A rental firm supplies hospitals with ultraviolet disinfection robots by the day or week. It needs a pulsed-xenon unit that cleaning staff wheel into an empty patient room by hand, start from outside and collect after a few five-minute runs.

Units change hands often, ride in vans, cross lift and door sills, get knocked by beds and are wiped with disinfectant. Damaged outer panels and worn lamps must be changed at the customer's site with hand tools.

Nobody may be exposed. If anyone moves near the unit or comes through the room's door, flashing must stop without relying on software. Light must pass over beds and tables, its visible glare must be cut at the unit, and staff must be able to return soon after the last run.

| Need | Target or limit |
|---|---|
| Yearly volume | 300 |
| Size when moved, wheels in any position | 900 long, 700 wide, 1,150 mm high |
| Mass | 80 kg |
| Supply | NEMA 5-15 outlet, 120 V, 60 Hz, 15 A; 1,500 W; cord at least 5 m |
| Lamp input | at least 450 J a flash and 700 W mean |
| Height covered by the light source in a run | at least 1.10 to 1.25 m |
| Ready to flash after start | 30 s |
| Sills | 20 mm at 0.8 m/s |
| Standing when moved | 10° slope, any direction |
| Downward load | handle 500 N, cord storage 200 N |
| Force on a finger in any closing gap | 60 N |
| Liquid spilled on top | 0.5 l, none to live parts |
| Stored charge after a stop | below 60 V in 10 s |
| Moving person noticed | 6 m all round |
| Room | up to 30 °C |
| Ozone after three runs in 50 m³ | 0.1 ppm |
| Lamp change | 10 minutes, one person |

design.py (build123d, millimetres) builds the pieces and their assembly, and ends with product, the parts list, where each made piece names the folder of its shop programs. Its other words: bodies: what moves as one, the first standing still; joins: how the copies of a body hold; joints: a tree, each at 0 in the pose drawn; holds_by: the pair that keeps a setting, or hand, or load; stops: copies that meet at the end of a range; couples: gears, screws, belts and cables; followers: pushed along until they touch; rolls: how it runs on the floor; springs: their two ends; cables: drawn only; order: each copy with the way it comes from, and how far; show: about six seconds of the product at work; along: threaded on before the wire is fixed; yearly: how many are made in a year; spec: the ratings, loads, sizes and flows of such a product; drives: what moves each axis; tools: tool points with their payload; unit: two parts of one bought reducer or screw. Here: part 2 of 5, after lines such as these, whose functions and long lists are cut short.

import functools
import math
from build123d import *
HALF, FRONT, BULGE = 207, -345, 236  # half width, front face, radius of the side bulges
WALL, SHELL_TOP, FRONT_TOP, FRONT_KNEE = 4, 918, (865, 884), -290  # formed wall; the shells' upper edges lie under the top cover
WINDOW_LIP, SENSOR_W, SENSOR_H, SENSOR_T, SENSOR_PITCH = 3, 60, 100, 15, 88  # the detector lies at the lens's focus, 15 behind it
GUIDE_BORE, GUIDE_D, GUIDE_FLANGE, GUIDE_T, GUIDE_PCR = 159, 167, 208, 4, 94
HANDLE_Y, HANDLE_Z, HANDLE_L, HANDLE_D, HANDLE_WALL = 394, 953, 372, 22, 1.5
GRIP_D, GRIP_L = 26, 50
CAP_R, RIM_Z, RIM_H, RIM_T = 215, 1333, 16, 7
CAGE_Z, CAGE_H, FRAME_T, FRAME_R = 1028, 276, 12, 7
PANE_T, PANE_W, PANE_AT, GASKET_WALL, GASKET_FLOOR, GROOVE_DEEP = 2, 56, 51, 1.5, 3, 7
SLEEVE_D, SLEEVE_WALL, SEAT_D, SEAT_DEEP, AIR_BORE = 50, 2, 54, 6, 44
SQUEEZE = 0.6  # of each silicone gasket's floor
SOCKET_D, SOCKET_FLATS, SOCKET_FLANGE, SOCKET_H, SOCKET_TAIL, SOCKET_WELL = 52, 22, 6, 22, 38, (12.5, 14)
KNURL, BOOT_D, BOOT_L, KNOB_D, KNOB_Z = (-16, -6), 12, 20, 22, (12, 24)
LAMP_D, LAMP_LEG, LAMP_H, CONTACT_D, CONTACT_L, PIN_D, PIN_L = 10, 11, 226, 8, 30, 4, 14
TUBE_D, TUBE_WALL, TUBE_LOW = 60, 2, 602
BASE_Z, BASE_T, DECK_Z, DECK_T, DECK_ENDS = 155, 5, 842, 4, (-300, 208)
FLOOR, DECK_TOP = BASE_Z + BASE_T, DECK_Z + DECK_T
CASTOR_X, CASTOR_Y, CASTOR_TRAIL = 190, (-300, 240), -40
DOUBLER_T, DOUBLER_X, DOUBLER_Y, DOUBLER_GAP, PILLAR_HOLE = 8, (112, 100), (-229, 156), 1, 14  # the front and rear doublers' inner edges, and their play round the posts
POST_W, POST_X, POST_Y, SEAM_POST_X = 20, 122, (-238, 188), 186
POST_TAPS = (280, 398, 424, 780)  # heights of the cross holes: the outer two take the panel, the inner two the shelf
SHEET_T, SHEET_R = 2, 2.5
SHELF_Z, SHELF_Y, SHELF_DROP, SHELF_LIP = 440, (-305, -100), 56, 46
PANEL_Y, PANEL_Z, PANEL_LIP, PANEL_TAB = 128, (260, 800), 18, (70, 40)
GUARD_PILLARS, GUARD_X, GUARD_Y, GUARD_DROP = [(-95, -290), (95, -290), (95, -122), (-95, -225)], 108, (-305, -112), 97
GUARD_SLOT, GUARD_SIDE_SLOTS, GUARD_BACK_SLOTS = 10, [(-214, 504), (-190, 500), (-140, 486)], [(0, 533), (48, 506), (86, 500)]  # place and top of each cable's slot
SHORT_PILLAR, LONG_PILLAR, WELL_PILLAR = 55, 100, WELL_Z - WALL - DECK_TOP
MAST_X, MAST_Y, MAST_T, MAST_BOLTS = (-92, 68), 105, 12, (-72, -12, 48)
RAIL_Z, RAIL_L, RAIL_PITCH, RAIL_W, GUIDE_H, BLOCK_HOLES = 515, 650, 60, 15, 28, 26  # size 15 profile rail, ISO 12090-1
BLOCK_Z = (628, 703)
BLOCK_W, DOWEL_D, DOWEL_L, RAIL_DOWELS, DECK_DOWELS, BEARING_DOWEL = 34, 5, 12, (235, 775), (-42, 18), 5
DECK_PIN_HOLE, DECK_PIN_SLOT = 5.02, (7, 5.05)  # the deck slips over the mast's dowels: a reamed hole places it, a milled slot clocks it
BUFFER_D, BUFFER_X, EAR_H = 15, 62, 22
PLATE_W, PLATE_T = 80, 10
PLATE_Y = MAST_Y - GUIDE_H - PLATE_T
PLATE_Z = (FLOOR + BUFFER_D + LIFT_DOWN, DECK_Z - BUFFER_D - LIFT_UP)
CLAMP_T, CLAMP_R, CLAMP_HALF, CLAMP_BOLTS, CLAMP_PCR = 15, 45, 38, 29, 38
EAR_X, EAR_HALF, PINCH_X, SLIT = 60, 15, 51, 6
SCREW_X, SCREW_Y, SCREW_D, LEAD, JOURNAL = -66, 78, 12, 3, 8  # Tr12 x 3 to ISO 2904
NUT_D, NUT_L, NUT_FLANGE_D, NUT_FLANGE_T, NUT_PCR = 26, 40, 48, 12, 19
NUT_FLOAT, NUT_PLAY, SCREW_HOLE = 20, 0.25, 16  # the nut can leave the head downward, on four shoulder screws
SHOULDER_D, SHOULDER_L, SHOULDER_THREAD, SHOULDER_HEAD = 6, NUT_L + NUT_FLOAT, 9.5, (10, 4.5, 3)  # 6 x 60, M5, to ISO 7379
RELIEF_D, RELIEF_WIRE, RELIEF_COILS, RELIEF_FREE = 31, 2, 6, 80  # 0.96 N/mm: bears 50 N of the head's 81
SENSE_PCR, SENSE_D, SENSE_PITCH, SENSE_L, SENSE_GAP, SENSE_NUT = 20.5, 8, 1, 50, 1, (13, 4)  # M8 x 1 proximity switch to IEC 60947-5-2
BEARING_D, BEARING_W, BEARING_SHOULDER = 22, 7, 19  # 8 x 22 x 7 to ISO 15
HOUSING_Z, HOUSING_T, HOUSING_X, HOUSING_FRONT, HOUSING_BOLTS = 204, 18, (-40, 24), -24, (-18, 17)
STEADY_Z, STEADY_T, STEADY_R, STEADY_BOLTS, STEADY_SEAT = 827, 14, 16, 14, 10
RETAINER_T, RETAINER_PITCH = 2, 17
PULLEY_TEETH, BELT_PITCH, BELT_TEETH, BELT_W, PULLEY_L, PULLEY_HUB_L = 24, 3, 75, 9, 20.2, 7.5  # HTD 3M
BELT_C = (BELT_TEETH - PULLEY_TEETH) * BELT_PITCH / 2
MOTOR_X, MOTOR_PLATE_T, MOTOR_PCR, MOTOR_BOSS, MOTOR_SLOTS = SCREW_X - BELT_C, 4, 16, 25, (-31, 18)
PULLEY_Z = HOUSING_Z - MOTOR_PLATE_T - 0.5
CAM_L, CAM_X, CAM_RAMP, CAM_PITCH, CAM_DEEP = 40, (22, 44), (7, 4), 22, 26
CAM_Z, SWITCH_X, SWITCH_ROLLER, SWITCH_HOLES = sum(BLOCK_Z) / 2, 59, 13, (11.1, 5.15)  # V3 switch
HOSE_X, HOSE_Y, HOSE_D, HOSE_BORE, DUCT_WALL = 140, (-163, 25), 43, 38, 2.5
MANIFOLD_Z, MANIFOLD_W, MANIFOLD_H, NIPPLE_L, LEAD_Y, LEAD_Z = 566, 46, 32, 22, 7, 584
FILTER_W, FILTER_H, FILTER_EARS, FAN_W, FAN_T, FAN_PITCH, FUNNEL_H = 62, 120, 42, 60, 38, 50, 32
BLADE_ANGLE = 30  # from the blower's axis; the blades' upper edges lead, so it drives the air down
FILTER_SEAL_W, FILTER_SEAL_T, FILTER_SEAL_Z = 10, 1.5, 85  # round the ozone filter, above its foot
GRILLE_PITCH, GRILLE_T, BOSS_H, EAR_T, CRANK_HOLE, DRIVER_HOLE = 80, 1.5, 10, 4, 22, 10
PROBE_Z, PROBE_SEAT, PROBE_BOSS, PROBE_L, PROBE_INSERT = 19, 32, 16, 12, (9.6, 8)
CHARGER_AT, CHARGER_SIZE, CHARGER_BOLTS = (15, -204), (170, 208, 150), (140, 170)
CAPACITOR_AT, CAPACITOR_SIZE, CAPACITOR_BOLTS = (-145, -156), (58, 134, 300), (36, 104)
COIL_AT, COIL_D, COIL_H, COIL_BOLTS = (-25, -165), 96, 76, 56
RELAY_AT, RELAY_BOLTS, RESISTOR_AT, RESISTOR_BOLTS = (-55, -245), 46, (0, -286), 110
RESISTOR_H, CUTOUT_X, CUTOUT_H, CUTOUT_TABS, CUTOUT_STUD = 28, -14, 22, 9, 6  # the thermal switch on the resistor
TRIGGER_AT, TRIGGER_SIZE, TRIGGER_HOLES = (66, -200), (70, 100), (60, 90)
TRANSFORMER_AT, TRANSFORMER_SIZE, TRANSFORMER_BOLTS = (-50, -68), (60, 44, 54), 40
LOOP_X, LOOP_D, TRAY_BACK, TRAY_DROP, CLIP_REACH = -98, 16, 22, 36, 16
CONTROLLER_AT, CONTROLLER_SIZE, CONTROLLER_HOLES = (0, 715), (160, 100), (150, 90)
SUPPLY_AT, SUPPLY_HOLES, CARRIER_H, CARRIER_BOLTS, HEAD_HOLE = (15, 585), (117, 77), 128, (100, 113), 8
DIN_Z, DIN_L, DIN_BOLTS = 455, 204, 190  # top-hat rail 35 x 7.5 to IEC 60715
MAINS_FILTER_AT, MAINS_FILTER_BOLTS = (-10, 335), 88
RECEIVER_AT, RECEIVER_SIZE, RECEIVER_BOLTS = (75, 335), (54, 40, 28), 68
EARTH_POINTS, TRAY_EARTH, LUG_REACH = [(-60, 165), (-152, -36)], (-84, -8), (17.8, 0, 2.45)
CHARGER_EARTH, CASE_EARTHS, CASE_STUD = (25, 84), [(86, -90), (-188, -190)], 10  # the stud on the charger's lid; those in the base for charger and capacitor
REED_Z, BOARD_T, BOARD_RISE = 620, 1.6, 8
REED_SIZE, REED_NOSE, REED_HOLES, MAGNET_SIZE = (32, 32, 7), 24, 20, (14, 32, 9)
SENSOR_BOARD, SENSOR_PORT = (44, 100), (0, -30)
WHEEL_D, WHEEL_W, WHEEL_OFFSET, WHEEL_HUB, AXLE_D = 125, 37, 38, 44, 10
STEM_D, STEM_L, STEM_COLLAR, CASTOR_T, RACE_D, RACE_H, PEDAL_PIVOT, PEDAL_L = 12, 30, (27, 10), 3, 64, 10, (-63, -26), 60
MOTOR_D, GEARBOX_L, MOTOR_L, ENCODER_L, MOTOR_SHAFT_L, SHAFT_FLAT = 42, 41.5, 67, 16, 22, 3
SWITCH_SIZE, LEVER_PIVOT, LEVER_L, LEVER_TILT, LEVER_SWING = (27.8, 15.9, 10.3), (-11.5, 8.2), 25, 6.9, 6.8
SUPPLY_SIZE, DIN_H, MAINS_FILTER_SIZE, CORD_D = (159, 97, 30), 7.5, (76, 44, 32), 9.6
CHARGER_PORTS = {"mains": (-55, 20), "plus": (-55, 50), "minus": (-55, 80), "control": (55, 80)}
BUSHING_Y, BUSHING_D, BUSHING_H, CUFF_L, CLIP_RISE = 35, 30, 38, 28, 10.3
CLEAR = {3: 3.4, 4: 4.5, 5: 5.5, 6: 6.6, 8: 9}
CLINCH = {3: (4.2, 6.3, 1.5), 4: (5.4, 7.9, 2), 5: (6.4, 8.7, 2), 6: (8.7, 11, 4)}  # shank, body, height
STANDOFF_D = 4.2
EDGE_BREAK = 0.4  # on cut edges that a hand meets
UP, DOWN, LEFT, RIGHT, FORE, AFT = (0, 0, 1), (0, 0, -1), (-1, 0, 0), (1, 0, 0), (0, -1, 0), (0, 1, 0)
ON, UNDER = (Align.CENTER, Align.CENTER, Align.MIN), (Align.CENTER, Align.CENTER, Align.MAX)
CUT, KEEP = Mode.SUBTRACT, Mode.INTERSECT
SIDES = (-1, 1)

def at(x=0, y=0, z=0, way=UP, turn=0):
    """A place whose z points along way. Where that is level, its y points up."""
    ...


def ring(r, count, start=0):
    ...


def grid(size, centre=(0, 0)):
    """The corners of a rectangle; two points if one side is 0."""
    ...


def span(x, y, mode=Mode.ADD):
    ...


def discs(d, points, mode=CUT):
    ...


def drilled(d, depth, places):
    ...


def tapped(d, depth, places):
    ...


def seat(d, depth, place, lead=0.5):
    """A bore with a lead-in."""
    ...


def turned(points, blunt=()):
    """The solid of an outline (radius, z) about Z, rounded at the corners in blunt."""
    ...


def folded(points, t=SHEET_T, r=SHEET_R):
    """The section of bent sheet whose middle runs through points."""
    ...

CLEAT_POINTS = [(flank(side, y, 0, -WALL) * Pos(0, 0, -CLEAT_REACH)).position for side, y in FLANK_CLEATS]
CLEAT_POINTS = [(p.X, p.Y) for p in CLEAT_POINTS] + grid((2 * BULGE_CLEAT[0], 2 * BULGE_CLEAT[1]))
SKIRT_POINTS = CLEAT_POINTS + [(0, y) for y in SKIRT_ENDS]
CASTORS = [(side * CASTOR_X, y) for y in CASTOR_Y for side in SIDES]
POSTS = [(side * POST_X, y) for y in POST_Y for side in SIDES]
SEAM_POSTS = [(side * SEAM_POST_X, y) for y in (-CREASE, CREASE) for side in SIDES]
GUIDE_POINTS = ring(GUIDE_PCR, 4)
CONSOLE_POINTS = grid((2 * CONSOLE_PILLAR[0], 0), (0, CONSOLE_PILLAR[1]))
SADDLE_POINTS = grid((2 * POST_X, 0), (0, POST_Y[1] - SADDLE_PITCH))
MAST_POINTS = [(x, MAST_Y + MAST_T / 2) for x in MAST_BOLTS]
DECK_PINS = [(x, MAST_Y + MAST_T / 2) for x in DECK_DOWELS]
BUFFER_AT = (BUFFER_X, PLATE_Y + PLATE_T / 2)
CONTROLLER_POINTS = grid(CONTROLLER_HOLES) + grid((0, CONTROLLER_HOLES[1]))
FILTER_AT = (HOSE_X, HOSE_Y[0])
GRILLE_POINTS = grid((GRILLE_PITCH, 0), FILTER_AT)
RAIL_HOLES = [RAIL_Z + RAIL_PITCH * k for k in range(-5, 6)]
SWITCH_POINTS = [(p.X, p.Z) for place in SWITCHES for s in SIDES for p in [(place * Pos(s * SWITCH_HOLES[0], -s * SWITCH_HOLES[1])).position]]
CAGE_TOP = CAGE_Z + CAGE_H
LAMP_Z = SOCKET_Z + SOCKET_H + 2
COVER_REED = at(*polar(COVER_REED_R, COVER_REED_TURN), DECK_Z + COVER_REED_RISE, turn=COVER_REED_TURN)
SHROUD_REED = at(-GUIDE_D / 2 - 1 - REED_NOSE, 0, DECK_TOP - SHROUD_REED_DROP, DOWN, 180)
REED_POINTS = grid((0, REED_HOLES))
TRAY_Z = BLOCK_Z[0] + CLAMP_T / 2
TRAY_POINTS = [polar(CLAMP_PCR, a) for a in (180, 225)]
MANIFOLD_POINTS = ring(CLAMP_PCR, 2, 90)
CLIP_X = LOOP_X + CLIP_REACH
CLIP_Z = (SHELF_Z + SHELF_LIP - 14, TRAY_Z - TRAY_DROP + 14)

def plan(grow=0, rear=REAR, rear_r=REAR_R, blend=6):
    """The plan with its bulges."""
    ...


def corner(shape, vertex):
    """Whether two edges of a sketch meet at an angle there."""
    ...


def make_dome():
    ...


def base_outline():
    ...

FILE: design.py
def make_base_plate():
    with BuildPart() as base:
        with BuildSketch():
            add(base_outline())
            discs(DRIVER_HOLE, [(SCREW_X + x, SCREW_Y + y) for x, y in MOTOR_PLATE_POINTS])  # to the belt's tension screws
            discs(CRANK_HOLE, [(SCREW_X, SCREW_Y)])  # a socket on the spindle nut winds the head up without power
            with Locations(FILTER_AT):  # the ozone filter is changed from below
                RectangleRounded(FILTER_W + 2, FILTER_W + 2, 1, mode=CUT)
            with Locations((0, -45)), GridLocations(14, 0, 11, 1):  # cabinet air inlet
                SlotOverall(70, 6, rotation=90, mode=CUT)
        extrude(amount=BASE_T, dir=UP)
        chamfer(base.faces().sort_by(Axis.Z)[0].edges(), EDGE_BREAK)  # the underside lies open to the hand
        with BuildSketch():
            discs(STEM_D + 0.5, CASTORS, Mode.ADD)
            discs(CLEAR[8], POSTS + SEAM_POSTS, Mode.ADD)
            discs(5, SKIRT_POINTS + EARTH_POINTS + CASE_EARTHS, Mode.ADD)  # clinch studs; the coat leaves the earth lugs' seats bare
            discs(CLEAR[6], MAST_POINTS + grid(CAPACITOR_BOLTS, CAPACITOR_AT) + grid(CHARGER_BOLTS, CHARGER_AT), Mode.ADD)
            discs(4, [BUFFER_AT] + grid((0, 2 * FILTER_EARS), FILTER_AT) + GRILLE_POINTS, Mode.ADD)
        extrude(amount=BASE_T, mode=CUT)
    return base.part


def doubler(end):
    """Lies on a right corner of the base, from the castor to the post, and is turned over for the left; z = 0 is its middle."""
    with BuildPart() as pad:
        with BuildSketch() as shape:
            add(base_outline())
            span((DOUBLER_X[end], BULGE), (DOUBLER_Y[end], SIDES[end] * 2 * BULGE), KEEP)
            with Locations((POST_X, POST_Y[end])):
                Rectangle(POST_W + 2 * DOUBLER_GAP, POST_W + 2 * DOUBLER_GAP, mode=CUT)
            fillet([v for v in shape.vertices() if corner(shape.sketch, v)], 2)
            discs(STEM_D + 1, [(CASTOR_X, CASTOR_Y[end])])
            discs(PILLAR_HOLE, CLEAT_POINTS)
        extrude(amount=DOUBLER_T / 2, both=True)
    return pad.part


def make_front_doubler():  # with the base it bears 2.8 kN on a wheel: a 20 mm sill at 0.8 m/s
    return doubler(0)


def make_rear_doubler():
    return doubler(1)


def make_deck():
    with BuildPart() as deck:
        with BuildSketch() as shape:
            add(plan(-WALL - 3))
            span((-BULGE, BULGE), DECK_ENDS, KEEP)
            Circle(GUIDE_D / 2 + 0.2, mode=CUT)
            with Locations((0, -185)):
                RectangleRounded(200, 130, 20, mode=CUT)
            discs(CLEAR[8], POSTS + SEAM_POSTS)
            discs(CLEAR[6], MAST_POINTS)
            discs(DECK_PIN_HOLE, DECK_PINS[1:])
            with Locations(DECK_PINS[0]):
                SlotOverall(*DECK_PIN_SLOT, mode=CUT)
            discs(CLINCH[6][0], CLEAT_POINTS + SADDLE_POINTS)
            discs(CLINCH[4][0], [BUFFER_AT])
            discs(5, GUIDE_POINTS + CONSOLE_POINTS)  # clinch studs
            discs(STANDOFF_D, [(p.X, p.Y) for reed in (COVER_REED, SHROUD_REED) for xy in REED_POINTS for p in [(reed * Pos(*xy)).position]])
        extrude(amount=DECK_T, dir=UP)
    return deck.part


@functools.cache
def make_post():
    with BuildPart() as post:
        Box(POST_W, POST_W, DECK_Z - FLOOR, align=ON)
        tapped(8, 20, [at(way=DOWN), at(z=DECK_Z - FLOOR)])
        drilled(6, POST_W, [at(POST_W / 2, 0, z - FLOOR, RIGHT) for z in POST_TAPS])
        drilled(3, POST_W, [at(POST_W / 2, 0, z - FLOOR, RIGHT) for z in (REED_Z - REED_HOLES / 2, REED_Z + REED_HOLES / 2)])
    return post.part


def make_shelf():
    """z = 0 is its underside. The lip at the back anchors the cable loop."""
    half, mid = POST_X - POST_W / 2, SHEET_T / 2
    with BuildPart() as shelf:
        with BuildSketch(Plane.XZ.offset(-SHELF_Y[0])):
            add(folded([(mid - half, -SHELF_DROP), (mid - half, mid), (half - mid, mid), (half - mid, -SHELF_DROP)]))
        extrude(amount=SHELF_Y[1] - SHELF_Y[0] - 10, dir=AFT)
        with BuildSketch(Plane.YZ):
            add(folded([(SHELF_Y[1] - 10, mid), (SHELF_Y[1] - mid, mid), (SHELF_Y[1] - mid, SHELF_LIP)]))
        extrude(amount=half - 6, both=True)
        drilled(CLEAR[6], 2 * half, [at(half, POST_Y[0], z - SHELF_Z, RIGHT) for z in POST_TAPS[1:3]])
        drilled(CLINCH[5][0], SHEET_T, [at(CLIP_X, SHELF_Y[1], CLIP_Z[0] - SHELF_Z, AFT)])
        with BuildSketch():
            discs(5, GUARD_PILLARS, Mode.ADD)
            discs(CLEAR[6], grid((COIL_BOLTS, 0), COIL_AT), Mode.ADD)
            discs(CLEAR[4], grid((RELAY_BOLTS, 0), RELAY_AT) + grid((RESISTOR_BOLTS, 0), RESISTOR_AT), Mode.ADD)
            discs(STANDOFF_D, grid(TRIGGER_HOLES, TRIGGER_AT), Mode.ADD)
        extrude(amount=SHEET_T, mode=CUT)
    return shelf.part


def make_guard():
    """A hood over the shelf's pulse circuit; z = 0 is its roof's underside. No slot or gap takes a finger."""
    mid, (front, back), relief = SHEET_T / 2, GUARD_Y, SHEET_T + SHEET_R + 1
    floor = SHELF_Z + SHEET_T
    with BuildPart() as guard:
        with BuildSketch(Plane.XZ.offset(-front - relief)):
            add(folded([(mid - GUARD_X, -GUARD_DROP), (mid - GUARD_X, mid), (GUARD_X - mid, mid), (GUARD_X - mid, -GUARD_DROP)]))
        extrude(amount=back - front - 2 * relief, dir=AFT)
        with BuildSketch(Plane.YZ):
            add(folded([(front + mid, -GUARD_DROP), (front + mid, mid), (back - mid, mid), (back - mid, -GUARD_DROP)]))
        extrude(amount=GUARD_X - relief, both=True)
        drilled(CLEAR[5], SHEET_T, [at(x, y, SHEET_T) for x, y in GUARD_PILLARS])
        for wall, slots in ((Plane.YZ.offset(-GUARD_X), GUARD_SIDE_SLOTS), (Plane.XZ.offset(-back), GUARD_BACK_SLOTS)):
            with BuildSketch(wall):
                for along, top in slots:
                    with Locations((along, -LONG_PILLAR)):
                        SlotOverall(2 * (top - floor), GUARD_SLOT, rotation=90)
            extrude(amount=SHEET_T, mode=CUT)
    return guard.part


def make_electrics_panel():
    """y = 0 is the web's front; z is the product's."""
    half, mid = POST_X - POST_W / 2, SHEET_T / 2
    with BuildPart() as panel:
        with BuildSketch(Plane.XY.offset(PANEL_Z[0])):
            add(folded([(mid - half, PANEL_TAB[0]), (mid - half, mid), (half - mid, mid), (half - mid, PANEL_TAB[0])]))
        extrude(amount=PANEL_Z[1] - PANEL_Z[0], dir=UP)
        with BuildSketch(Plane.YZ) as notch:  # cable way between the tabs
            span((PANEL_LIP, PANEL_TAB[0] + 1), (PANEL_Z[0] + PANEL_TAB[1], PANEL_Z[1] - PANEL_TAB[1]))
            fillet(notch.vertices().group_by(Axis.X)[0], 8)
            discs(CLEAR[6], [(POST_Y[1] - PANEL_Y, z) for z in POST_TAPS[::3]], Mode.ADD)
        extrude(amount=half, both=True, mode=CUT)
        with BuildSketch(Plane.XZ):
            discs(STANDOFF_D, [(CONTROLLER_AT[0] + x, CONTROLLER_AT[1] + z) for x, z in CONTROLLER_POINTS], Mode.ADD)
            discs(HEAD_HOLE, grid(SUPPLY_HOLES, SUPPLY_AT), Mode.ADD)
            discs(CLINCH[4][0], PANEL_NUTS, Mode.ADD)
        extrude(amount=-SHEET_T, mode=CUT)
    return panel.part


PANEL_NUTS = {  # each with the thickness that its screw clamps
    **dict.fromkeys(grid((DIN_BOLTS, 0), (0, DIN_Z)), 1),
    **dict.fromkeys(grid((MAINS_FILTER_BOLTS, 0), MAINS_FILTER_AT) + grid((0, RECEIVER_BOLTS), RECEIVER_AT), 3),
    **dict.fromkeys(grid(CARRIER_BOLTS, SUPPLY_AT), SHEET_T),
}


def make_supply_carrier():  # the supply comes out on it, through the door
    with BuildPart() as carrier:
        with BuildSketch():
            RectangleRounded(SUPPLY_SIZE[0], CARRIER_H, 5)
            discs(CLEAR[3], grid(SUPPLY_HOLES))
            discs(CLEAR[4], grid(CARRIER_BOLTS))
        extrude(amount=SHEET_T)
    return carrier.part


# Lift


def make_mast():
    """y = 0 is the rail's seat, z = 0 its foot."""
    with BuildPart() as mast:
        with BuildSketch():
            span(MAST_X, (0, MAST_T))
        extrude(amount=DECK_Z - FLOOR)
        drilled(4, MAST_T, [at(0, 0, z - FLOOR, FORE) for z in RAIL_HOLES])
        drilled(3, MAST_T, [at(x, 0, z - FLOOR, FORE) for x, z in SWITCH_POINTS])
        drilled(CLEAR[5], MAST_T, [at(x, 0, z - FLOOR, FORE) for x, z in BEARING_BOLTS])
        drilled(DOWEL_D, MAST_T, [at(x, 0, z - FLOOR, FORE) for x, z in RAIL_PINS + BEARING_PINS])
        drilled(DOWEL_D, DOWEL_L - DECK_T + 1, [at(x, MAST_T / 2, DECK_Z - FLOOR) for x in DECK_DOWELS])
        tapped(6, 14, [at(x, MAST_T / 2, z, way) for x in MAST_BOLTS for z, way in ((0, DOWN), (DECK_Z - FLOOR, UP))])
    return mast.part


BEARING_BOLTS = [(SCREW_X + x, HOUSING_Z + HOUSING_T / 2) for x in HOUSING_BOLTS] + grid((2 * STEADY_BOLTS, 0), (SCREW_X, STEADY_Z + STEADY_T / 2))
RAIL_PINS = [(-(RAIL_W + DOWEL_D) / 2, z) for z in RAIL_DOWELS]  # the rail is pushed against them
BEARING_PINS = [(SCREW_X + BEARING_DOWEL, z) for z in (HOUSING_Z + HOUSING_T / 2, STEADY_Z + STEADY_T / 2)]
MOTOR_PLATE_POINTS = grid((0, 2 * MOTOR_SLOTS[1]), (MOTOR_SLOTS[0], 0))


def make_bearing_housing():
    """The screw's fixed end, about its axis."""
    with BuildPart() as housing:
        with BuildSketch() as shape:
            span(HOUSING_X, (HOUSING_FRONT, MAST_Y - SCREW_Y))
            fillet(shape.vertices().group_by(Axis.Y)[0], 5)
            Circle(BEARING_SHOULDER / 2, mode=CUT)
            discs(4, MOTOR_PLATE_POINTS + ring(RETAINER_PITCH, 2))
        extrude(amount=HOUSING_T)
        seat(BEARING_D, 2 * BEARING_W, at(z=HOUSING_T))
        tapped(5, 10, [at(x, MAST_Y - SCREW_Y, HOUSING_T / 2, AFT) for x in HOUSING_BOLTS])
        drilled(DOWEL_D, DOWEL_L / 2 + 1, [at(BEARING_DOWEL, MAST_Y - SCREW_Y, HOUSING_T / 2, AFT)])
    return housing.part


def make_bearing_retainer():
    with BuildPart() as retainer:
        with BuildSketch():
            RectangleRounded(2 * RETAINER_PITCH + 12, BEARING_D + 10, 8)
            Circle(BEARING_SHOULDER / 2, mode=CUT)
            discs(CLEAR[4], ring(RETAINER_PITCH, 2))
        extrude(amount=RETAINER_T)
    return retainer.part

def make_steady_block():
    """The screw's floating end, about its axis."""
    back = MAST_Y - SCREW_Y
    with BuildPart() as steady:
        with BuildSketch() as shape:
            Circle(STEADY_R)
            span((-STEADY_R, STEADY_R), (0, back))
            span((-STEADY_BOLTS - 7, STEADY_BOLTS + 7), (back - 17, back))
            fillet([v for v in shape.vertices() if abs(v.Y - back + 17) < 0.01 and abs(v.X) < STEADY_R + 1], 4.5)
            Circle(BEARING_SHOULDER / 2, mode=CUT)
        extrude(amount=STEADY_T)
        seat(BEARING_D, STEADY_SEAT, at(z=STEADY_T))  # the deck closes this seat
        tapped(5, 10, [at(side * STEADY_BOLTS, back, STEADY_T / 2, AFT) for side in SIDES])
        drilled(DOWEL_D, DOWEL_L / 2 + 1, [at(BEARING_DOWEL, back, STEADY_T / 2, AFT)])
    return steady.part


def make_motor_plate():
    """About the screw's axis; its slots set the belt's tension."""
    with BuildPart() as plate:
        with BuildSketch() as shape:
            span((-BELT_C - 26, MOTOR_SLOTS[0] + 13), (-26, 26))
            fillet(shape.vertices(), 6)
            discs(MOTOR_BOSS + 0.3, [(-BELT_C, 0)])
            with Locations((-BELT_C, 0)):
                discs(CLEAR[4] - 0.2, ring(MOTOR_PCR, 4, 45))
            with Locations(*MOTOR_PLATE_POINTS):
                SlotCenterToCenter(5, CLEAR[4], mode=CUT)
        extrude(amount=-MOTOR_PLATE_T)
    return plate.part


SPACER_L = HOUSING_Z + HOUSING_T - 2 * BEARING_W - PULLEY_Z


def make_pulley_spacer():
    with BuildPart() as spacer:
        Cylinder(SCREW_D / 2, SPACER_L, align=ON)
        Hole(JOURNAL / 2 + 0.1)
    return spacer.part


BLOCK_SCREWS = [p for z in BLOCK_Z for p in grid((BLOCK_HOLES, BLOCK_HOLES), (0, z))]
CLAMP_SCREWS = [p for z in BLOCK_Z for p in grid((2 * CLAMP_BOLTS, 0), (0, z))]
BLOCK_PINS, CLAMP_PINS = [[(x, z) for z in BLOCK_Z] for x in (-(BLOCK_W + DOWEL_D) / 2, 0)]  # beside the blocks, and in the clamps
CAM_SCREWS = grid((0, CAM_PITCH), (CAM_X[0] + 9, CAM_Z))


def make_carriage_plate():
    """z = 0 lies on the guide blocks; y runs up from its lower edge."""
    with BuildPart() as plate:
        with BuildSketch() as shape:
            span((-PLATE_W / 2, BUFFER_X + 10), (0, PLATE_Z[1] - PLATE_Z[0]))
            span((PLATE_W / 2, PLATE_W), (EAR_H, PLATE_Z[1] - PLATE_Z[0] - EAR_H), CUT)  # leaves two ears for the buffers
            fillet(shape.vertices(), 4.5)
            with Locations((0, -PLATE_Z[0])):
                discs(CLEAR[4], BLOCK_SCREWS)
                discs(CLEAR[6], CLAMP_SCREWS)
                discs(4, CAM_SCREWS)
                discs(DOWEL_D, BLOCK_PINS + CLAMP_PINS)
        extrude(amount=PLATE_T)
    return plate.part


def clamp(arm=None):
    """A slit collar for the support tube that stands on the carriage plate."""
    with BuildPart() as collar:
        with BuildSketch() as shape:
            Circle(CLAMP_R)
            span((-CLAMP_HALF, CLAMP_HALF), (0, PLATE_Y))
            span((0, EAR_X), (-EAR_HALF, EAR_HALF))
            if arm:
                add(arm)
            fillet([v for v in shape.vertices() if abs(math.hypot(v.X, v.Y) - CLAMP_R) < 0.01 and corner(shape.sketch, v)], 4.5)
        extrude(amount=CLAMP_T / 2, both=True)
        seat(TUBE_D + 0.1, CLAMP_T, at(z=CLAMP_T / 2), 1)
        Box(EAR_X, SLIT, CLAMP_T, align=(Align.MIN, Align.CENTER, Align.CENTER), mode=CUT)
        drilled(6, 2 * EAR_HALF, [at(PINCH_X, -EAR_HALF, 0, FORE)])
        drilled(CLEAR[6], EAR_HALF, [at(PINCH_X, -EAR_HALF, 0, FORE)])
        tapped(6, 13, [at(side * CLAMP_BOLTS, PLATE_Y, 0, AFT) for side in SIDES])
        drilled(DOWEL_D, DOWEL_L / 2 + 1, [at(0, PLATE_Y, 0, AFT)])
    return collar.part


def make_lower_clamp():
    with BuildPart() as lower:
        add(clamp())
        drilled(4, CLAMP_T, [at(x, y, CLAMP_T / 2) for x, y in TRAY_POINTS + MANIFOLD_POINTS])
    return lower.part


NUT_POINTS = [(SCREW_X + x, SCREW_Y + y) for x, y in ring(NUT_PCR, 4, 45)]
SENSE_AT = (SCREW_X, SCREW_Y - SENSE_PCR)


def make_upper_clamp():
    half = NUT_FLANGE_D / 2 + 1
    with BuildSketch() as arm:  # reaches round the carriage plate to the nut
        with BuildLine():
            Polyline((-CLAMP_HALF, 0), (-CLAMP_HALF, PLATE_Y - 8), (SCREW_X + half - 3, PLATE_Y - 8), (SCREW_X + half - 3, SCREW_Y + half), (SCREW_X - half, SCREW_Y + half), (SCREW_X - half, SCREW_Y - half), close=True)
        make_face()
        fillet([v for v in arm.vertices() if v.X < SCREW_X], 10)
    with BuildPart() as upper:
        add(clamp(arm.sketch))
        fillet([e for e in upper.edges().filter_by(Axis.Z) if abs(e.center().Y - PLATE_Y + 8) < 0.01], 2.8)
        seat(SCREW_HOLE, CLAMP_T, at(SCREW_X, SCREW_Y, CLAMP_T / 2))  # the arm only rests on the nut's end, round this hole
        drilled(5, CLAMP_T, [at(x, y, CLAMP_T / 2) for x, y in NUT_POINTS])
        drilled(SENSE_D, CLAMP_T, [at(*SENSE_AT, CLAMP_T / 2)])
    return upper.part


def make_relief_spring():  # round the nut, between its flange and the upper clamp, caged by the shoulder screws
    with BuildPart() as spring:
        Cylinder(RELIEF_D / 2, NUT_L - NUT_FLANGE_T, align=ON)
        Hole(RELIEF_D / 2 - RELIEF_WIRE)
    return spring.part


def make_switch_cam():
    """z = 0 lies on the carriage plate's back; x runs up."""
    with BuildPart() as cam:
        with BuildSketch():
            Polygon(*[(side * x, y) for side in SIDES for x, y in [(CAM_L / 2, CAM_X[0]), (CAM_L / 2, CAM_X[1] - CAM_RAMP[1]), (CAM_L / 2 - CAM_RAMP[0], CAM_X[1])][::-side]][::-1], align=None)
            discs(CLEAR[4], [(z - CAM_Z, x) for x, z in CAM_SCREWS])
        extrude(amount=CAM_DEEP, dir=UP)
        drilled(8, CAM_DEEP - 12, [at(z - CAM_Z, x, CAM_DEEP) for x, z in CAM_SCREWS])
    return cam.part


def make_trigger_tray():
    """Rides on the lower clamp; z = 0 is its underside."""
    mid, (x, y), (w, d, _) = SHEET_T / 2, TRANSFORMER_AT, TRANSFORMER_SIZE
    with BuildPart() as tray:
        with BuildSketch() as shape:
            span((LOOP_X - 12, -20), (-20, TRAY_BACK - 10))
            span((x - w / 2, x + w / 2), (y - d / 2, 0))
            Circle(TUBE_D / 2 + 2, mode=CUT)
            discs(5, [TRAY_EARTH])
            discs(CLEAR[4], TRAY_POINTS + grid((TRANSFORMER_BOLTS, 0), TRANSFORMER_AT))
        extrude(amount=SHEET_T)
        with BuildSketch(Plane.YZ.offset(LOOP_X - 12)):
            add(folded([(TRAY_BACK - 10, mid), (TRAY_BACK - mid, mid), (TRAY_BACK - mid, -TRAY_DROP)]))
        extrude(amount=46, dir=RIGHT)
        drilled(CLINCH[5][0], SHEET_T, [at(CLIP_X, TRAY_BACK, CLIP_Z[1] - TRAY_Z, AFT)])
    return tray.part


# Air


def nipple(z):
    """A beaded hose tail that stands on z."""
    r = HOSE_BORE / 2
    return turned([(r - 2, z), (r, z), (r, z + NIPPLE_L - 6), (r + 0.6, z + NIPPLE_L - 5), (r - 0.6, z + NIPPLE_L), (r - 2, z + NIPPLE_L)])


def make_manifold():
    """Closes the support tube, and leads its air to the hose and the lamp leads out."""
    top, r, tail = BLOCK_Z[0] - CLAMP_T / 2 - MANIFOLD_Z, TUBE_D / 2 + 0.2, Vector(HOSE_X, HOSE_Y[1])
    with BuildPart() as duct:
        Cylinder(r + DUCT_WALL, top, align=ON)
        with BuildSketch():
            SlotCenterPoint(tail / 2, tail, MANIFOLD_W)
        extrude(amount=MANIFOLD_H)
        with BuildSketch(Plane.XY.offset(top)):
            SlotCenterToCenter(2 * CLAMP_PCR, 12, rotation=90)
            discs(CLEAR[4], MANIFOLD_POINTS)
        extrude(amount=-5)
        with Locations(tail):
            add(nipple(MANIFOLD_H))
        with BuildSketch(Plane.XY.offset(DUCT_WALL)):
            SlotCenterPoint(tail / 2, tail, MANIFOLD_W - 2 * DUCT_WALL)
        extrude(amount=MANIFOLD_H - 2 * DUCT_WALL, mode=CUT)
        drilled(TUBE_D - 2 * TUBE_WALL, top - DUCT_WALL, [at(z=top)])
        seat(2 * r, top + MANIFOLD_Z - TUBE_LOW, at(z=top), 1)
        drilled(HOSE_BORE - 4, 2 * DUCT_WALL, [at(tail.X, tail.Y, MANIFOLD_H)])
        drilled(6, 12, [at(-r - DUCT_WALL, side * LEAD_Y, LEAD_Z - MANIFOLD_Z, LEFT) for side in SIDES])
    return duct.part


FAN_POINTS = grid((FAN_PITCH, FAN_PITCH))
FILTER_TOP = FILTER_H - BASE_T + 0.3 + BOSS_H


def filter_room(wall):
    with BuildPart() as room:
        with BuildSketch():
            RectangleRounded(FILTER_W + 5 + 2 * wall, FILTER_W + 5 + 2 * wall, 2.5 + wall)
        extrude(amount=FILTER_TOP - DUCT_WALL + wall, taper=1)
    return room.part


def boss_holes(d, draft=0):
    with BuildPart() as holes:
        with BuildSketch(Plane.XY.offset(FILTER_TOP - BOSS_H)):
            discs(d, FAN_POINTS, Mode.ADD)
        extrude(amount=BOSS_H, taper=draft)
    return holes.part


def make_filter_housing():
    with BuildPart() as housing:
        add(filter_room(DUCT_WALL))
        with BuildSketch():
            RectangleRounded(30, 2 * FILTER_EARS + 10, 4)
        extrude(amount=EAR_T, taper=1)
        drilled(CLEAR[4], EAR_T, [at(x, y, EAR_T) for x, y in grid((0, 2 * FILTER_EARS))])
        add(filter_room(0), mode=CUT)
        with BuildSketch(Plane.XY.offset(FILTER_TOP - BOSS_H)):  # bosses, which also stop the filter
            discs(9, FAN_POINTS, Mode.ADD)
        extrude(amount=BOSS_H, taper=-1)
        Hole(FAN_W / 2 - 3)
        add(boss_holes(4), mode=CUT)
    return housing.part


def make_filter_grille():  # the air's outlet, under the ozone filter
    with BuildPart() as grille:
        with BuildSketch():
            RectangleRounded(GRILLE_PITCH + 12, FILTER_W + 8, 5)
            discs(CLEAR[4], grid((GRILLE_PITCH, 0)))
            with GridLocations(9, 0, 7, 1):
                SlotOverall(FILTER_W - 4, 6.5, rotation=90, mode=CUT)
        extrude(amount=GRILLE_T)
    return grille.part


PROBE = at(0, PROBE_SEAT, PROBE_Z, AFT)


def make_blower_funnel():
    with BuildPart() as funnel:
        with BuildSketch():
            RectangleRounded(FAN_W, FAN_W, 4)
            discs(CLEAR[4], FAN_POINTS)
            Circle(FAN_W / 2 - 3, mode=CUT)
        extrude(amount=4)
        add(turned([(FAN_W / 2 - 3, 4), (FAN_W / 2 - 0.2, 4), (HOSE_BORE / 2 + 1, FUNNEL_H), (HOSE_BORE / 2 - 2, FUNNEL_H)]))
        add(nipple(FUNNEL_H))
        with Locations(PROBE):
            Cylinder(PROBE_BOSS / 2, 13, align=UNDER)
        drilled(*PROBE_INSERT, [PROBE])
        drilled(CLEAR[8], 14, [PROBE])
    return funnel.part


# Boards


def board(size, holes):
    with BuildPart() as laminate:
        with BuildSketch():
            Rectangle(*size)
            discs(3.2, holes)
        extrude(amount=BOARD_T)
    return laminate.part


def make_controller_board():
    return board(CONTROLLER_SIZE, CONTROLLER_POINTS)


def make_trigger_board():
    return board(TRIGGER_SIZE, grid(TRIGGER_HOLES))


@functools.cache
def make_sensor_board():
    return board(SENSOR_BOARD, grid((0, SENSOR_PITCH)))


# Standard parts

HEADS = {  # diameter or width across flats, height, key
    "ISO4762": {3: (5.5, 3, 2.5), 4: (7, 4, 3), 5: (8.5, 5, 4), 6: (10, 6, 5), 8: (13, 8, 6)},
    "ISO7380": {4: (7.6, 2.2, 2.5), 5: (9.5, 2.75, 3), 6: (10.5, 3.3, 4)},
    "ISO10642": {4: (8.96, 2.48, 2.5)},
    "ISO7045": {3: (5.6, 2.4, 3)},
    "TAPPING": {2.9: (5.5, 2.4, 3), 4.2: (8, 3.5, 4)},
    "ISO4017": {8: (13, 5.3, 0)},
    "DIN6921": {6: (10, 6.6, 0)},
    "ISO4026": {4: (4, 0, 2)},
}
LOCK_NUTS = {4: (7, 3.2, 5), 5: (8, 4.7, 6.2), 8: (13, 6.8, 9.2), 12: (18, 10.8, 14.4)}  # across flats, hexagon, overall
WASHERS = {4: (4.3, 9, 0.8)}
COLLAR_D, COLLAR_T = 14.2, 1.1  # of an M6 flange bolt


def hexagon(flats, low, high, mode=Mode.ADD):
    with BuildPart() as prism:
        with BuildSketch(Plane.XY.offset(low)):
            RegularPolygon(flats / 2, 6, major_radius=False)
        extrude(amount=high - low)
    add(prism.part, mode=mode)


def rod(d, low, high, points=((0, 0),), mode=Mode.ADD):
    with Locations(*[(x, y, low) for x, y in points]):
        Cylinder(d / 2, high - low, align=ON, mode=mode)


def block(x, y, z, mode=Mode.ADD):
    with Locations((sum(x) / 2, sum(y) / 2, sum(z) / 2)):
        Box(abs(x[1] - x[0]), abs(y[1] - y[0]), abs(z[1] - z[0]), mode=mode)


def both(size):
    return -size / 2, size / 2


def make_screw(kind, d, length):
    wide, high, key = HEADS[kind][d]
    r, tip, top = d / 2, 0.12 * d, 0 if kind == "ISO10642" else high
    head = {
        "ISO4762": [(r, 0), (wide / 2, 0), (wide / 2, 0.9 * high), (0.45 * wide, high)],
        "ISO10642": [(r, -high), (wide / 2, 0)],
        "ISO4017": [(r, 0)],
        "DIN6921": [(r, 0), (COLLAR_D / 2, 0), (COLLAR_D / 2, COLLAR_T), (wide / 2 - 0.5, 2 * COLLAR_T)],
        "ISO4026": [(r, 0)],
    }.get(kind, [(r, 0), (wide / 2, 0), (wide / 2, 0.2 * high), (0.42 * wide, 0.6 * high), (0.28 * wide, high)])
    with BuildPart() as screw:
        add(turned([(0, -length), (r - tip, -length), (r, tip - length), *head, (0, head[-1][1])]))
        if not key:
            hexagon(wide, 0, high)
        elif kind in ("ISO7045", "TAPPING"):
            block(both(key), both(0.7), (top - 1.4, top), CUT)
            block(both(0.7), both(key), (top - 1.4, top), CUT)
        else:
            hexagon(key, top - 0.55 * max(high, key), top, CUT)
    return screw.part


@functools.cache
def make_standard(name):
    """A screw, nut, washer, dowel or pressed-in fastener by its designation."""
    kind, size = name.split()
    d, length = [float(n) for n in (size.lstrip("M") + "x0").split("x")[:2]]
    if kind in HEADS:
        return make_screw(kind, d, length)
    with BuildPart() as part:
        if kind == "ISO10511":
            flats, body, high = LOCK_NUTS[d]
            hexagon(flats, 0, body)
            rod(0.94 * flats, body, high)
        elif kind == "ISO7089":
            d, outside, t = WASHERS[d]
            rod(outside, 0, t)
        elif kind == "CLINCH":
            rod(CLINCH[d][0], -0.9, 0)
            rod(CLINCH[d][1], 0, CLINCH[d][2])
        elif kind == "STANDOFF":
            rod(STANDOFF_D, 0, length)
        elif kind == "ISO2338":
            rod(d, 0, length)
            chamfer(part.edges().filter_by(GeomType.CIRCLE), 0.1 * d)
        else:
            rod(d, 0, length)
        if kind not in ("STUD", "ISO2338"):
            Hole(d / 2)
    return part.part


@functools.cache
def make_pillar(length):
    with BuildPart() as pillar:
        hexagon(8, 0, length)
        drilled(5, 13, [at(way=DOWN), at(z=length)])
    return pillar.part


@functools.cache
def make_bearing_ring(inner):
    with BuildPart() as race:
        rod(12.5 if inner else BEARING_D, 0, BEARING_W)
        Hole(JOURNAL / 2 if inner else 6.5)
    return race.part


@functools.cache
def make_buffer():
    with BuildPart() as buffer:
        add(turned([(0, -10), (2, -10), (2, 0), (BUFFER_D / 2, 0), (BUFFER_D / 2 - 1, BUFFER_D - 1), (BUFFER_D / 2 - 2, BUFFER_D), (0, BUFFER_D)]))
    return buffer.part


def make_blanking_grommet():
    r = CRANK_HOLE / 2
    return turned([(0, -2), (r + 2.5, -2), (r + 2.5, 0), (r, 0), (r, BASE_T), (r + 1, BASE_T), (r - 1, BASE_T + 2), (r - 3, BASE_T + 2), (r - 3, 0), (0, 0)])


# Castors: the stem's collar bears at z = 0 and the wheel trails at -x

AXLE = at(-WHEEL_OFFSET, 0, WHEEL_D / 2 - BASE_Z, FORE)
PEDAL = at(PEDAL_PIVOT[0], 0, PEDAL_PIVOT[1], FORE)
CROWN_Z = -STEM_COLLAR[1] - RACE_H
RACE_Z = CROWN_Z + 6


@functools.cache
def make_castor_plate():
    """The swivel's fixed half: stem, collar, upper race and king pin."""
    flats, collar = STEM_COLLAR
    under = CROWN_Z - CASTOR_T - 0.2
    with BuildPart() as plate:
        add(turned([(0, -collar), (23, -collar), (29.5, RACE_Z), (6, RACE_Z), (6, under), (9, under), (6, under - 3), (0, under - 3)]))
        hexagon(flats, -collar, 0)
        rod(STEM_D, 0, STEM_L)
        chamfer(plate.edges().group_by(Axis.Z)[-1], 1)
    return plate.part


@functools.cache
def make_castor_fork(braked):
    wide = WHEEL_HUB + 2 * CASTOR_T
    with BuildPart() as fork:
        with BuildSketch(Plane.YZ):
            with Locations((0, CROWN_Z - BASE_Z)):
                RectangleRounded(wide, 2 * BASE_Z, 2.5 * CASTOR_T)
                RectangleRounded(WHEEL_HUB, 2 * (BASE_Z - CASTOR_T), 1.5 * CASTOR_T, mode=CUT)
        extrude(amount=WHEEL_D, both=True)
        with BuildSketch(Plane.XZ):
            low, (x, z) = AXLE.position.Z, PEDAL_PIVOT
            tail = [(x - 5, z - 4), (x - 4, z + 5)] if braked else []
            Polygon((RACE_D / 2, CROWN_Z), (RACE_D / 2, CROWN_Z - RACE_H), (9 - WHEEL_OFFSET, low - 9), (-12 - WHEEL_OFFSET, low - 5), *tail, (-RACE_D / 2, CROWN_Z), align=None)
            discs(26, [(-WHEEL_OFFSET, low)], Mode.ADD)
        extrude(amount=wide, both=True, mode=KEEP)
        block((-WHEEL_D, -RACE_D / 2), both(WHEEL_HUB), (CROWN_Z - 9, 0), CUT)
        add(turned([(0, CROWN_Z), (RACE_D / 2, CROWN_Z), (29.5, RACE_Z - 0.2), (0, RACE_Z - 0.2)]))  # lower race
        rod(12.2, CROWN_Z - CASTOR_T, 0, mode=CUT)
        with Locations(AXLE):
            Cylinder(AXLE_D / 2, wide + 16)
            for side in SIDES:
                hexagon(16, side * wide / 2, side * (wide / 2 + 6.5))
        if braked:
            with Locations(PEDAL):
                Cylinder(2.5, wide + 2)
    return fork.part


@functools.cache
def make_castor_wheel():
    r, half = WHEEL_D / 2, WHEEL_W / 2
    with BuildPart() as wheel:
        with BuildSketch(Plane.XZ) as section:
            face = [(AXLE_D / 2 + 0.1, WHEEL_HUB / 2 - 0.2), (11, WHEEL_HUB / 2 - 0.2), (11, 7.5), (41, 7.5), (41, half - 1), (47.5, half - 1), (47.5, half), (r, half)]
            Polygon(*face, *[(x, -z) for x, z in face[::-1]], align=None)
            fillet(section.vertices().group_by(Axis.X)[-1], 6)
        revolve(axis=Axis.Z)
    return wheel.part


@functools.cache
def make_castor_pedal():
    with BuildPart() as pedal:
        with BuildSketch():
            add(folded([(0, 1), (-23, -1), (-PEDAL_L, -12)], 2.6, 4))
            Circle(4)
            Circle(2.6, mode=CUT)
        extrude(amount=WHEEL_HUB / 2 - 0.4, both=True)
    return pedal.part


# Lift units


def rail_bar(length, play=0):
    """The rail's section along x, grown by the play."""
    w, waist = RAIL_W / 2 + play, 5.5 + play
    side = [(w, -play), (w, 6.8), (waist, 8.7), (waist, 10.2), (w, 12), (w, RAIL_W + play)]
    with BuildPart() as bar:
        with BuildSketch(Plane.YZ):
            Polygon(*side, *[(-y, z) for y, z in side[::-1]], align=None)
        extrude(amount=length / 2, both=True)
    return bar.part


def make_rail():
    with BuildPart() as rail:
        add(rail_bar(RAIL_L))
        with Locations(*[(z - RAIL_Z, 0, RAIL_W) for z in RAIL_HOLES]):
            CounterBoreHole(CLEAR[4] / 2, 3.75, 5.3)
    return rail.part


@functools.cache
def make_guide_block():
    with BuildPart() as carriage:
        block(both(39.4), both(BLOCK_W), (4.3, GUIDE_H))
        block(both(61.4), both(33), (4.3, GUIDE_H - 1.2))
        add(rail_bar(RAIL_L, 0.15), mode=CUT)
        drilled(4, 5, [at(x, y, GUIDE_H) for x, y in grid((BLOCK_HOLES, BLOCK_HOLES))])
    return carriage.part


SCREW_Z = (PULLEY_Z - PULLEY_L - 12, HOUSING_Z + HOUSING_T, STEADY_Z + 5, STEADY_Z + 13)  # end, both shoulders, end
SET_SCREW_Z = PULLEY_HUB_L / 2


def make_lead_screw():
    """Bought with its ends machined: a journal with a flat and an M8 thread below, a journal above."""
    with BuildPart() as spindle:
        rod(JOURNAL, SCREW_Z[0], SCREW_Z[3])
        chamfer(spindle.edges().filter_by(GeomType.CIRCLE), 0.6)
        rod(SCREW_D, SCREW_Z[1], SCREW_Z[2])
        block((SHAFT_FLAT, JOURNAL), both(JOURNAL), (PULLEY_Z - PULLEY_HUB_L, PULLEY_Z), CUT)
    return spindle.part


def make_lead_nut():
    with BuildPart() as nut:
        rod(NUT_FLANGE_D, -NUT_FLANGE_T, 0)
        rod(NUT_D, 0, NUT_L - NUT_FLANGE_T)
        Hole(SCREW_D / 2 + 0.1)
        drilled(SHOULDER_D + 2 * NUT_PLAY, NUT_FLANGE_T, [at(x, y) for x, y in ring(NUT_PCR, 4, 45)])
    return nut.part


@functools.cache
def make_shoulder_screw():
    """z = 0 is the shoulder's end."""
    wide, high, key = SHOULDER_HEAD
    with BuildPart() as screw:
        rod(5, -SHOULDER_THREAD, 0)
        rod(wide, SHOULDER_L, SHOULDER_L + high)
        rod(SHOULDER_D, 0, SHOULDER_L)
        edges = screw.edges().group_by(Axis.Z)
        chamfer(edges[0] + edges[-1], 0.5)
        hexagon(key, SHOULDER_L + high - 2.5, SHOULDER_L + high, CUT)
    return screw.part


def make_nut_switch():
    """z = 0 is its sensing face."""
    with BuildPart() as switch:
        rod(SENSE_D, 0, SENSE_L)
        chamfer(switch.edges().filter_by(GeomType.CIRCLE), 0.5)
    return switch.part


def make_switch_locknut():
    flats, high = SENSE_NUT
    with BuildPart() as nut:
        hexagon(flats, 0, high)
        Hole(SENSE_D / 2)
    return nut.part


MOTOR_END = -GEARBOX_L - MOTOR_L - ENCODER_L


def make_lift_motor():
    """Gearbox, motor and encoder; the shaft points to +z."""
    with BuildPart() as motor:
        rod(MOTOR_D, -GEARBOX_L, 0)
        chamfer(motor.edges().filter_by(GeomType.CIRCLE), 0.4)
        rod(MOTOR_D - 0.2, -GEARBOX_L - MOTOR_L, -GEARBOX_L)
        rod(MOTOR_D - 4, MOTOR_END, -GEARBOX_L)
        block(both(15), both(6), (MOTOR_END - 5, MOTOR_END))  # six-way socket
        rod(MOTOR_BOSS, 0, 2.5)
        rod(4, -8, 0, ring(MOTOR_PCR, 4, 45), CUT)
        rod(JOURNAL + 0.2, -8, 3, mode=CUT)
    return motor.part


def make_motor_shaft():
    with BuildPart() as shaft:
        rod(JOURNAL, -8, MOTOR_SHAFT_L)
        chamfer(shaft.edges().group_by(Axis.Z)[-1], 0.4)
        block((SHAFT_FLAT, JOURNAL), both(JOURNAL), (MOTOR_SHAFT_L - 16, MOTOR_SHAFT_L), CUT)
    return shaft.part


PULLEY_R, FLANGE_T = PULLEY_TEETH * BELT_PITCH / (2 * math.pi), 1.2
BELT_Z = PULLEY_Z - (PULLEY_HUB_L + PULLEY_L) / 2


@functools.cache
def make_pulley():
    """z = 0 is the hub's end."""
    with BuildSketch() as groove:
        Polygon((0.3, 1), (-1.28, 0.92), (-1.28, -0.92), (0.3, -1), align=None)
        fillet(groove.vertices().sort_by(Axis.X)[:2], 0.88)
    with BuildPart() as pulley:
        with BuildSketch(Plane.XY.offset(PULLEY_HUB_L)):
            Circle(PULLEY_R - 0.38)
            with PolarLocations(PULLEY_R - 0.38, PULLEY_TEETH):
                add(groove.sketch, mode=CUT)
        extrude(amount=PULLEY_L - PULLEY_HUB_L)
        rod(16, 0, PULLEY_HUB_L)
        for z in (PULLEY_HUB_L, PULLEY_L - FLANGE_T):
            rod(26, z, z + FLANGE_T)
        Hole(JOURNAL / 2)
        drilled(4, 8, [at(8, 0, SET_SCREW_Z, RIGHT)])
    return pulley.part


def belt_point(s, h):
    """The point s along the pitch line from the top of the motor's pulley, and h outside it."""
    lap = BELT_C + math.pi * PULLEY_R
    back, s = divmod(s, lap)
    turn = max(0, s - BELT_C) / PULLEY_R
    x, y = min(s, BELT_C) + (PULLEY_R + h) * math.sin(turn), (PULLEY_R + h) * math.cos(turn)
    return (BELT_C - x, -y) if back else (x, y)


def make_belt():
    half = [(0.35, -1.53), (0.65, -1.32), (0.88, -0.93), (1.1, -0.38)]
    tooth = [(-u, h) for u, h in half[::-1]] + half
    with BuildPart() as belt:
        with BuildSketch():
            SlotCenterPoint((BELT_C / 2, 0), (BELT_C, 0), 2 * (PULLEY_R + 0.8))
            Polygon(*[belt_point((k + 0.5) * BELT_PITCH + u, h) for k in range(BELT_TEETH) for u, h in tooth][::-1], align=None, mode=CUT)
        extrude(amount=BELT_W / 2, both=True)
    return belt.part


@functools.cache
def make_switch_body():
    long, high, t = SWITCH_SIZE
    with BuildPart() as body:
        with BuildSketch():
            RectangleRounded(long, high, 1)
            discs(3.1, [(s * SWITCH_HOLES[0], -s * SWITCH_HOLES[1]) for s in SIDES])
        extrude(amount=t)
        for z in (0, t - 2.4):
            rod(3, z, z + 2.4, [LEVER_PIVOT])
        rod(1.6, 1, t - 1, [LEVER_PIVOT], CUT)
        tab = (t / 2 - 2.4, t / 2 + 2.4)
        block((-9.25, -8.75), (-high / 2 - 8, 0), tab)
        for y in (4.5, -1.5):
            block((0, long / 2 + 8), (y - 0.25, y + 0.25), tab)
    return body.part


@functools.cache
def make_switch_lever():
    """About its pin, along x."""
    with BuildPart() as lever:
        rod(1.4, -4, 4)
        block((0, LEVER_L), (0.4, 0.9), both(4.4))
        block((LEVER_L - 1.5, LEVER_L + 1.5), (0.4, 4), both(4.4))
        rod(4.8, -1.6, 1.6, [(LEVER_L, 3.6)])
    return lever.part


# Lamp and optics


def make_flash_lamp():
    """A U-shaped quartz tube on two sprung plug pins; z = 0 is its seat. Its ceramic cap steadies it in the upper frame, and has a knob to pull it by."""
    rim = CAGE_TOP - LAMP_Z
    with BuildPart() as lamp:
        with BuildLine(Plane.XZ) as path:
            top = LAMP_H - LAMP_LEG - LAMP_D / 2
            Line((-LAMP_LEG, 0), (-LAMP_LEG, top))
            CenterArc((0, top), LAMP_LEG, 180, -180)
            Line((LAMP_LEG, top), (LAMP_LEG, 0))
        with BuildSketch():
            discs(LAMP_D, [(-LAMP_LEG, 0)], Mode.ADD)
        sweep(path=path.line)
        rod(LAMP_D + 2, 0, 18, ring(LAMP_LEG, 2))
        rod(PIN_D, -PIN_L, 0, ring(LAMP_LEG, 2))
        rod(LAMP_D + 2, LAMP_H - LAMP_D / 2 - 1, rim + KNOB_Z[0])
        rod(KNOB_D, *[rim + z for z in KNOB_Z])
        with Locations((0, 0, rim - FRAME_T / 2)), PolarLocations(AIR_BORE / 4, 3, 90):
            Box(AIR_BORE / 2 - 0.8, 4, FRAME_T / 2)
    return lamp.part


@functools.cache
def make_lamp_plug():  # z = 0 meets the contact; the silicone boot fills the socket's well
    well = SOCKET_TAIL + SOCKET_H + 2 - CONTACT_L
    with BuildPart() as plug:
        rod(PIN_D, 0, PIN_L)
        rod(CONTACT_D, -well, 0)
        rod(BOOT_D, -well - BOOT_L, -well)
        chamfer(plug.edges().group_by(Axis.Z)[0], 2)
    return plug.part


SLEEVE_Z = CAGE_Z + FRAME_T - SEAT_DEEP + GASKET_FLOOR - SQUEEZE
PANE_Z = CAGE_Z + FRAME_T - GROOVE_DEEP + GASKET_FLOOR - SQUEEZE


def make_sleeve():
    with BuildPart() as sleeve:
        rod(SLEEVE_D, 0, CAGE_H - 2 * (SLEEVE_Z - CAGE_Z))
        Hole(SLEEVE_D / 2 - SLEEVE_WALL)
    return sleeve.part


@functools.cache
def make_pane():
    with BuildPart() as pane:
        Box(PANE_T, PANE_W, CAGE_H - 2 * (PANE_Z - CAGE_Z), align=ON)
    return pane.part


def make_rim():
    """Edge trim, pushed onto the dome; z = 0 is the dome's lower edge."""
    with BuildPart() as rim:
        with BuildSketch(Plane.XZ) as section:
            span((CAP_R - RIM_T, CAP_R), (-3, RIM_H - 3))
            fillet(section.vertices().group_by(Axis.Y)[0], 3)
        revolve(axis=Axis.Z)
        add(make_dome(), mode=CUT)
    return rim.part


@functools.cache
def make_grip():
    with BuildPart() as grip:
        rod(GRIP_D, 2 - GRIP_L, 2)
        fillet(grip.edges().group_by(Axis.Z)[-1], 3)
        rod(HANDLE_D - 0.4, -GRIP_L, 0, mode=CUT)
    return grip.part


# Air units


def make_ozone_filter():
    with BuildPart() as cartridge:
        Box(FILTER_W, FILTER_W, FILTER_H, align=ON)
        with GridLocations(8, 8, 7, 7):  # carbon honeycomb
            Box(6, 6, FILTER_H, align=ON, mode=CUT)
    return cartridge.part


def make_filter_seal():  # stuck round the ozone filter; the housing's taper presses it to 1 mm, so that no air goes round the carbon
    with BuildPart() as seal:
        with BuildSketch():
            RectangleRounded(FILTER_W + 2 * FILTER_SEAL_T, FILTER_W + 2 * FILTER_SEAL_T, FILTER_SEAL_T)
            Rectangle(FILTER_W, FILTER_W, mode=CUT)
        extrude(amount=FILTER_SEAL_W)
    return seal.part

def make_blower_frame():  # its inlet is on top, under the funnel; its outlet, with the struts, lies on the filter housing
    with BuildPart() as frame:
        with BuildSketch(Plane.XY, Plane.XY.offset(FAN_T - 4)):
            RectangleRounded(FAN_W, FAN_W, 4)
        extrude(amount=4)
        rod(FAN_W - 0.4, 0, FAN_T)
        Hole(FAN_W / 2 - 1.5)
        rod(31, 0, 3)
        with PolarLocations(FAN_W / 2 - 9, 3, 90):
            Box(16, 4, 3, align=ON)
        rod(CLEAR[4], 0, FAN_T, FAN_POINTS, CUT)
        rod(3, 3, FAN_T - 8)
    return frame.part


def make_blower_rotor():  # turns anticlockwise, seen from its inlet
    with BuildPart() as rotor:
        for x, y in ring(20, 7):
            with Locations(at(x, y, FAN_T / 2 + 2, (x, y, 0), -BLADE_ANGLE)):
                Box(1.2, FAN_T - 8, 18)
        rod(FAN_W - 4.5, 0, FAN_T, mode=KEEP)
        rod(31, 3.2, FAN_T - 1)
        rod(3.1, 0, FAN_T - 7.8, mode=CUT)
    return rotor.part


def make_air_switch():
    """Screws in at z = 0; its heated tip stands in the stream."""
    with BuildPart() as switch:
        hexagon(13, 0, 5)
        rod(11, 5, PROBE_L)
        rod(8, -12, 0)
        rod(4, -26, -12)
    return switch.part


def make_probe_insert():
    with BuildPart() as insert:
        rod(PROBE_INSERT[0], -PROBE_INSERT[1], 0)
        Hole(4)
    return insert.part


@functools.cache
def make_hose_cuff():
    """The hose's rubber end, with its band."""
    with BuildPart() as cuff:
        rod(HOSE_D + 2, 0, CUFF_L)
        rod(HOSE_D + 4, 4, 13)
        Hole(HOSE_BORE / 2)
    return cuff.part


# Electric units: each stands on z = 0


def make_charger():
    w, d, h = CHARGER_SIZE
    with BuildPart() as charger:
        Box(w, d, h, align=ON)
        fillet(charger.edges().filter_by(Axis.Y), 3)
        drilled(6, 10, [at(x, y, 0, DOWN) for x, y in grid(CHARGER_BOLTS)])
        rod(16, h, h + 8, CHARGER_PORTS.values())
        rod(5, h, h + CASE_STUD, [CHARGER_EARTH])
        with BuildSketch(Plane.XZ.offset(-d / 2), Plane.XZ.offset(d / 2 - 4)):  # fan grilles
            with Locations((0, h / 2)), GridLocations(10, 0, 12, 1):
                Rectangle(5, h - 40)
        extrude(amount=4, mode=CUT)
    return charger.part


def make_capacitor():
    w, d, h = CAPACITOR_SIZE
    with BuildPart() as capacitor:
        Box(w, d, h, align=ON)
        fillet(capacitor.edges().filter_by(Axis.Z), 6)
        drilled(6, 10, [at(x, y, 0, DOWN) for x, y in grid(CAPACITOR_BOLTS)])
        rod(BUSHING_D, h, h + BUSHING_H, grid((0, 2 * BUSHING_Y)))  # insulating caps shut the terminals in
        fillet(capacitor.edges().group_by(Axis.Z)[-1], 3)
        rod(5, h, h + CASE_STUD)  # earth stud, on a bare seat
    return capacitor.part


def make_coil():
    with BuildPart() as coil:
        rod(COIL_D, 0, COIL_H)
        fillet(coil.edges().group_by(Axis.Z)[-1], 5)
        Hole(14)
        drilled(6, 12, [at(x, y, 0, DOWN) for x, y in grid((COIL_BOLTS, 0))])
        rod(8, COIL_H, COIL_H + 14, grid((COIL_BOLTS, 0)))
    return coil.part


def footed(bolts, wide):
    """A unit's flange with two bolt holes."""
    with BuildPart() as flange:
        with BuildSketch():
            RectangleRounded(bolts + 12, wide, 4)
            discs(CLEAR[4], grid((bolts, 0)))
        extrude(amount=3)
    return flange.part


def make_dump_relay():
    with BuildPart() as relay:
        add(footed(RELAY_BOLTS, 34))
        rod(34, 3, 54)
        rod(5, 54, 66, grid((18, 0)))
        block(both(14), (0, 22), (12, 20))  # socket for the coil and the auxiliary contact
    return relay.part


def make_dump_resistor():
    with BuildPart() as resistor:
        add(footed(RESISTOR_BOLTS, 26))
        block(both(RESISTOR_BOLTS - 16), both(16), (3, RESISTOR_H))
        for z in (8, 16, 24):
            block(both(RESISTOR_BOLTS - 16), both(26), (z, z + 3))
        rod(4, RESISTOR_H, RESISTOR_H + 12, grid((RESISTOR_BOLTS - 30, 0)))
        drilled(4, CUTOUT_STUD + 1, [at(CUTOUT_X, 0, RESISTOR_H)])
    return resistor.part


def make_thermal_switch():
    """A half-inch bimetal disc on a stud, with two 4.8 mm tabs."""
    with BuildPart() as switch:
        rod(4, -CUTOUT_STUD, 0)
        hexagon(17, 0, 3)
        rod(16, 3, CUTOUT_H - 8)
        for x in both(CUTOUT_TABS):
            block((x - 0.25, x + 0.25), both(4.8), (CUTOUT_H - 8, CUTOUT_H))
    return switch.part


def make_trigger_transformer():
    """Hangs below z = 0."""
    w, d, h = TRANSFORMER_SIZE
    with BuildPart() as transformer:
        Box(w, d, h, align=UNDER)
        fillet(transformer.edges().filter_by(Axis.Z), 4)
        drilled(4, 10, [at(x, y) for x, y in grid((TRANSFORMER_BOLTS, 0))])
        with Locations(at(-w / 2, 14, -46, LEFT), at(-w / 2, 14, -34, LEFT), at(-15, d / 2, -46, AFT)):
            Cylinder(5.5, 4)  # booted terminals
    return transformer.part


def make_mains_filter():
    w, d, h = MAINS_FILTER_SIZE
    with BuildPart() as can:
        add(footed(MAINS_FILTER_BOLTS, d))
        Box(w, d, h, align=ON)
        for x in (-25, 25):
            block((x - 8, x + 8), (0, d / 2 + 6), (14, 26))
    return can.part


def make_supply():
    long, wide, high = SUPPLY_SIZE
    edge = long / 2 - 17
    with BuildPart() as supply:
        block((-long / 2, edge), both(wide), (0, high))
        block(both(long), both(wide), (0, 1.5))
        block((edge, long / 2 - 2), (2 - wide / 2, 22), (0, high - 13))
        with Locations((edge + 7.5, -12, 0)), GridLocations(0, 9.5, 1, 8):
            Box(15, 1.5, high - 5, align=ON)
        with Locations((-8, 0, high)), GridLocations(8, 0, 16, 1):
            Box(4, wide - 20, 2, mode=CUT)
        drilled(3, 3.5, [at(x, y, 0, DOWN) for x, y in grid(SUPPLY_HOLES)])
    return supply.part


def make_din_rail():
    with BuildPart() as rail:
        block(both(DIN_L), both(27), (0, DIN_H))
        block(both(DIN_L), both(35), (DIN_H - 1, DIN_H))
        block(both(DIN_L), both(25), (1, DIN_H), CUT)
        rod(CLEAR[4], 0, 1, grid((DIN_BOLTS, 0)), CUT)
    return rail.part
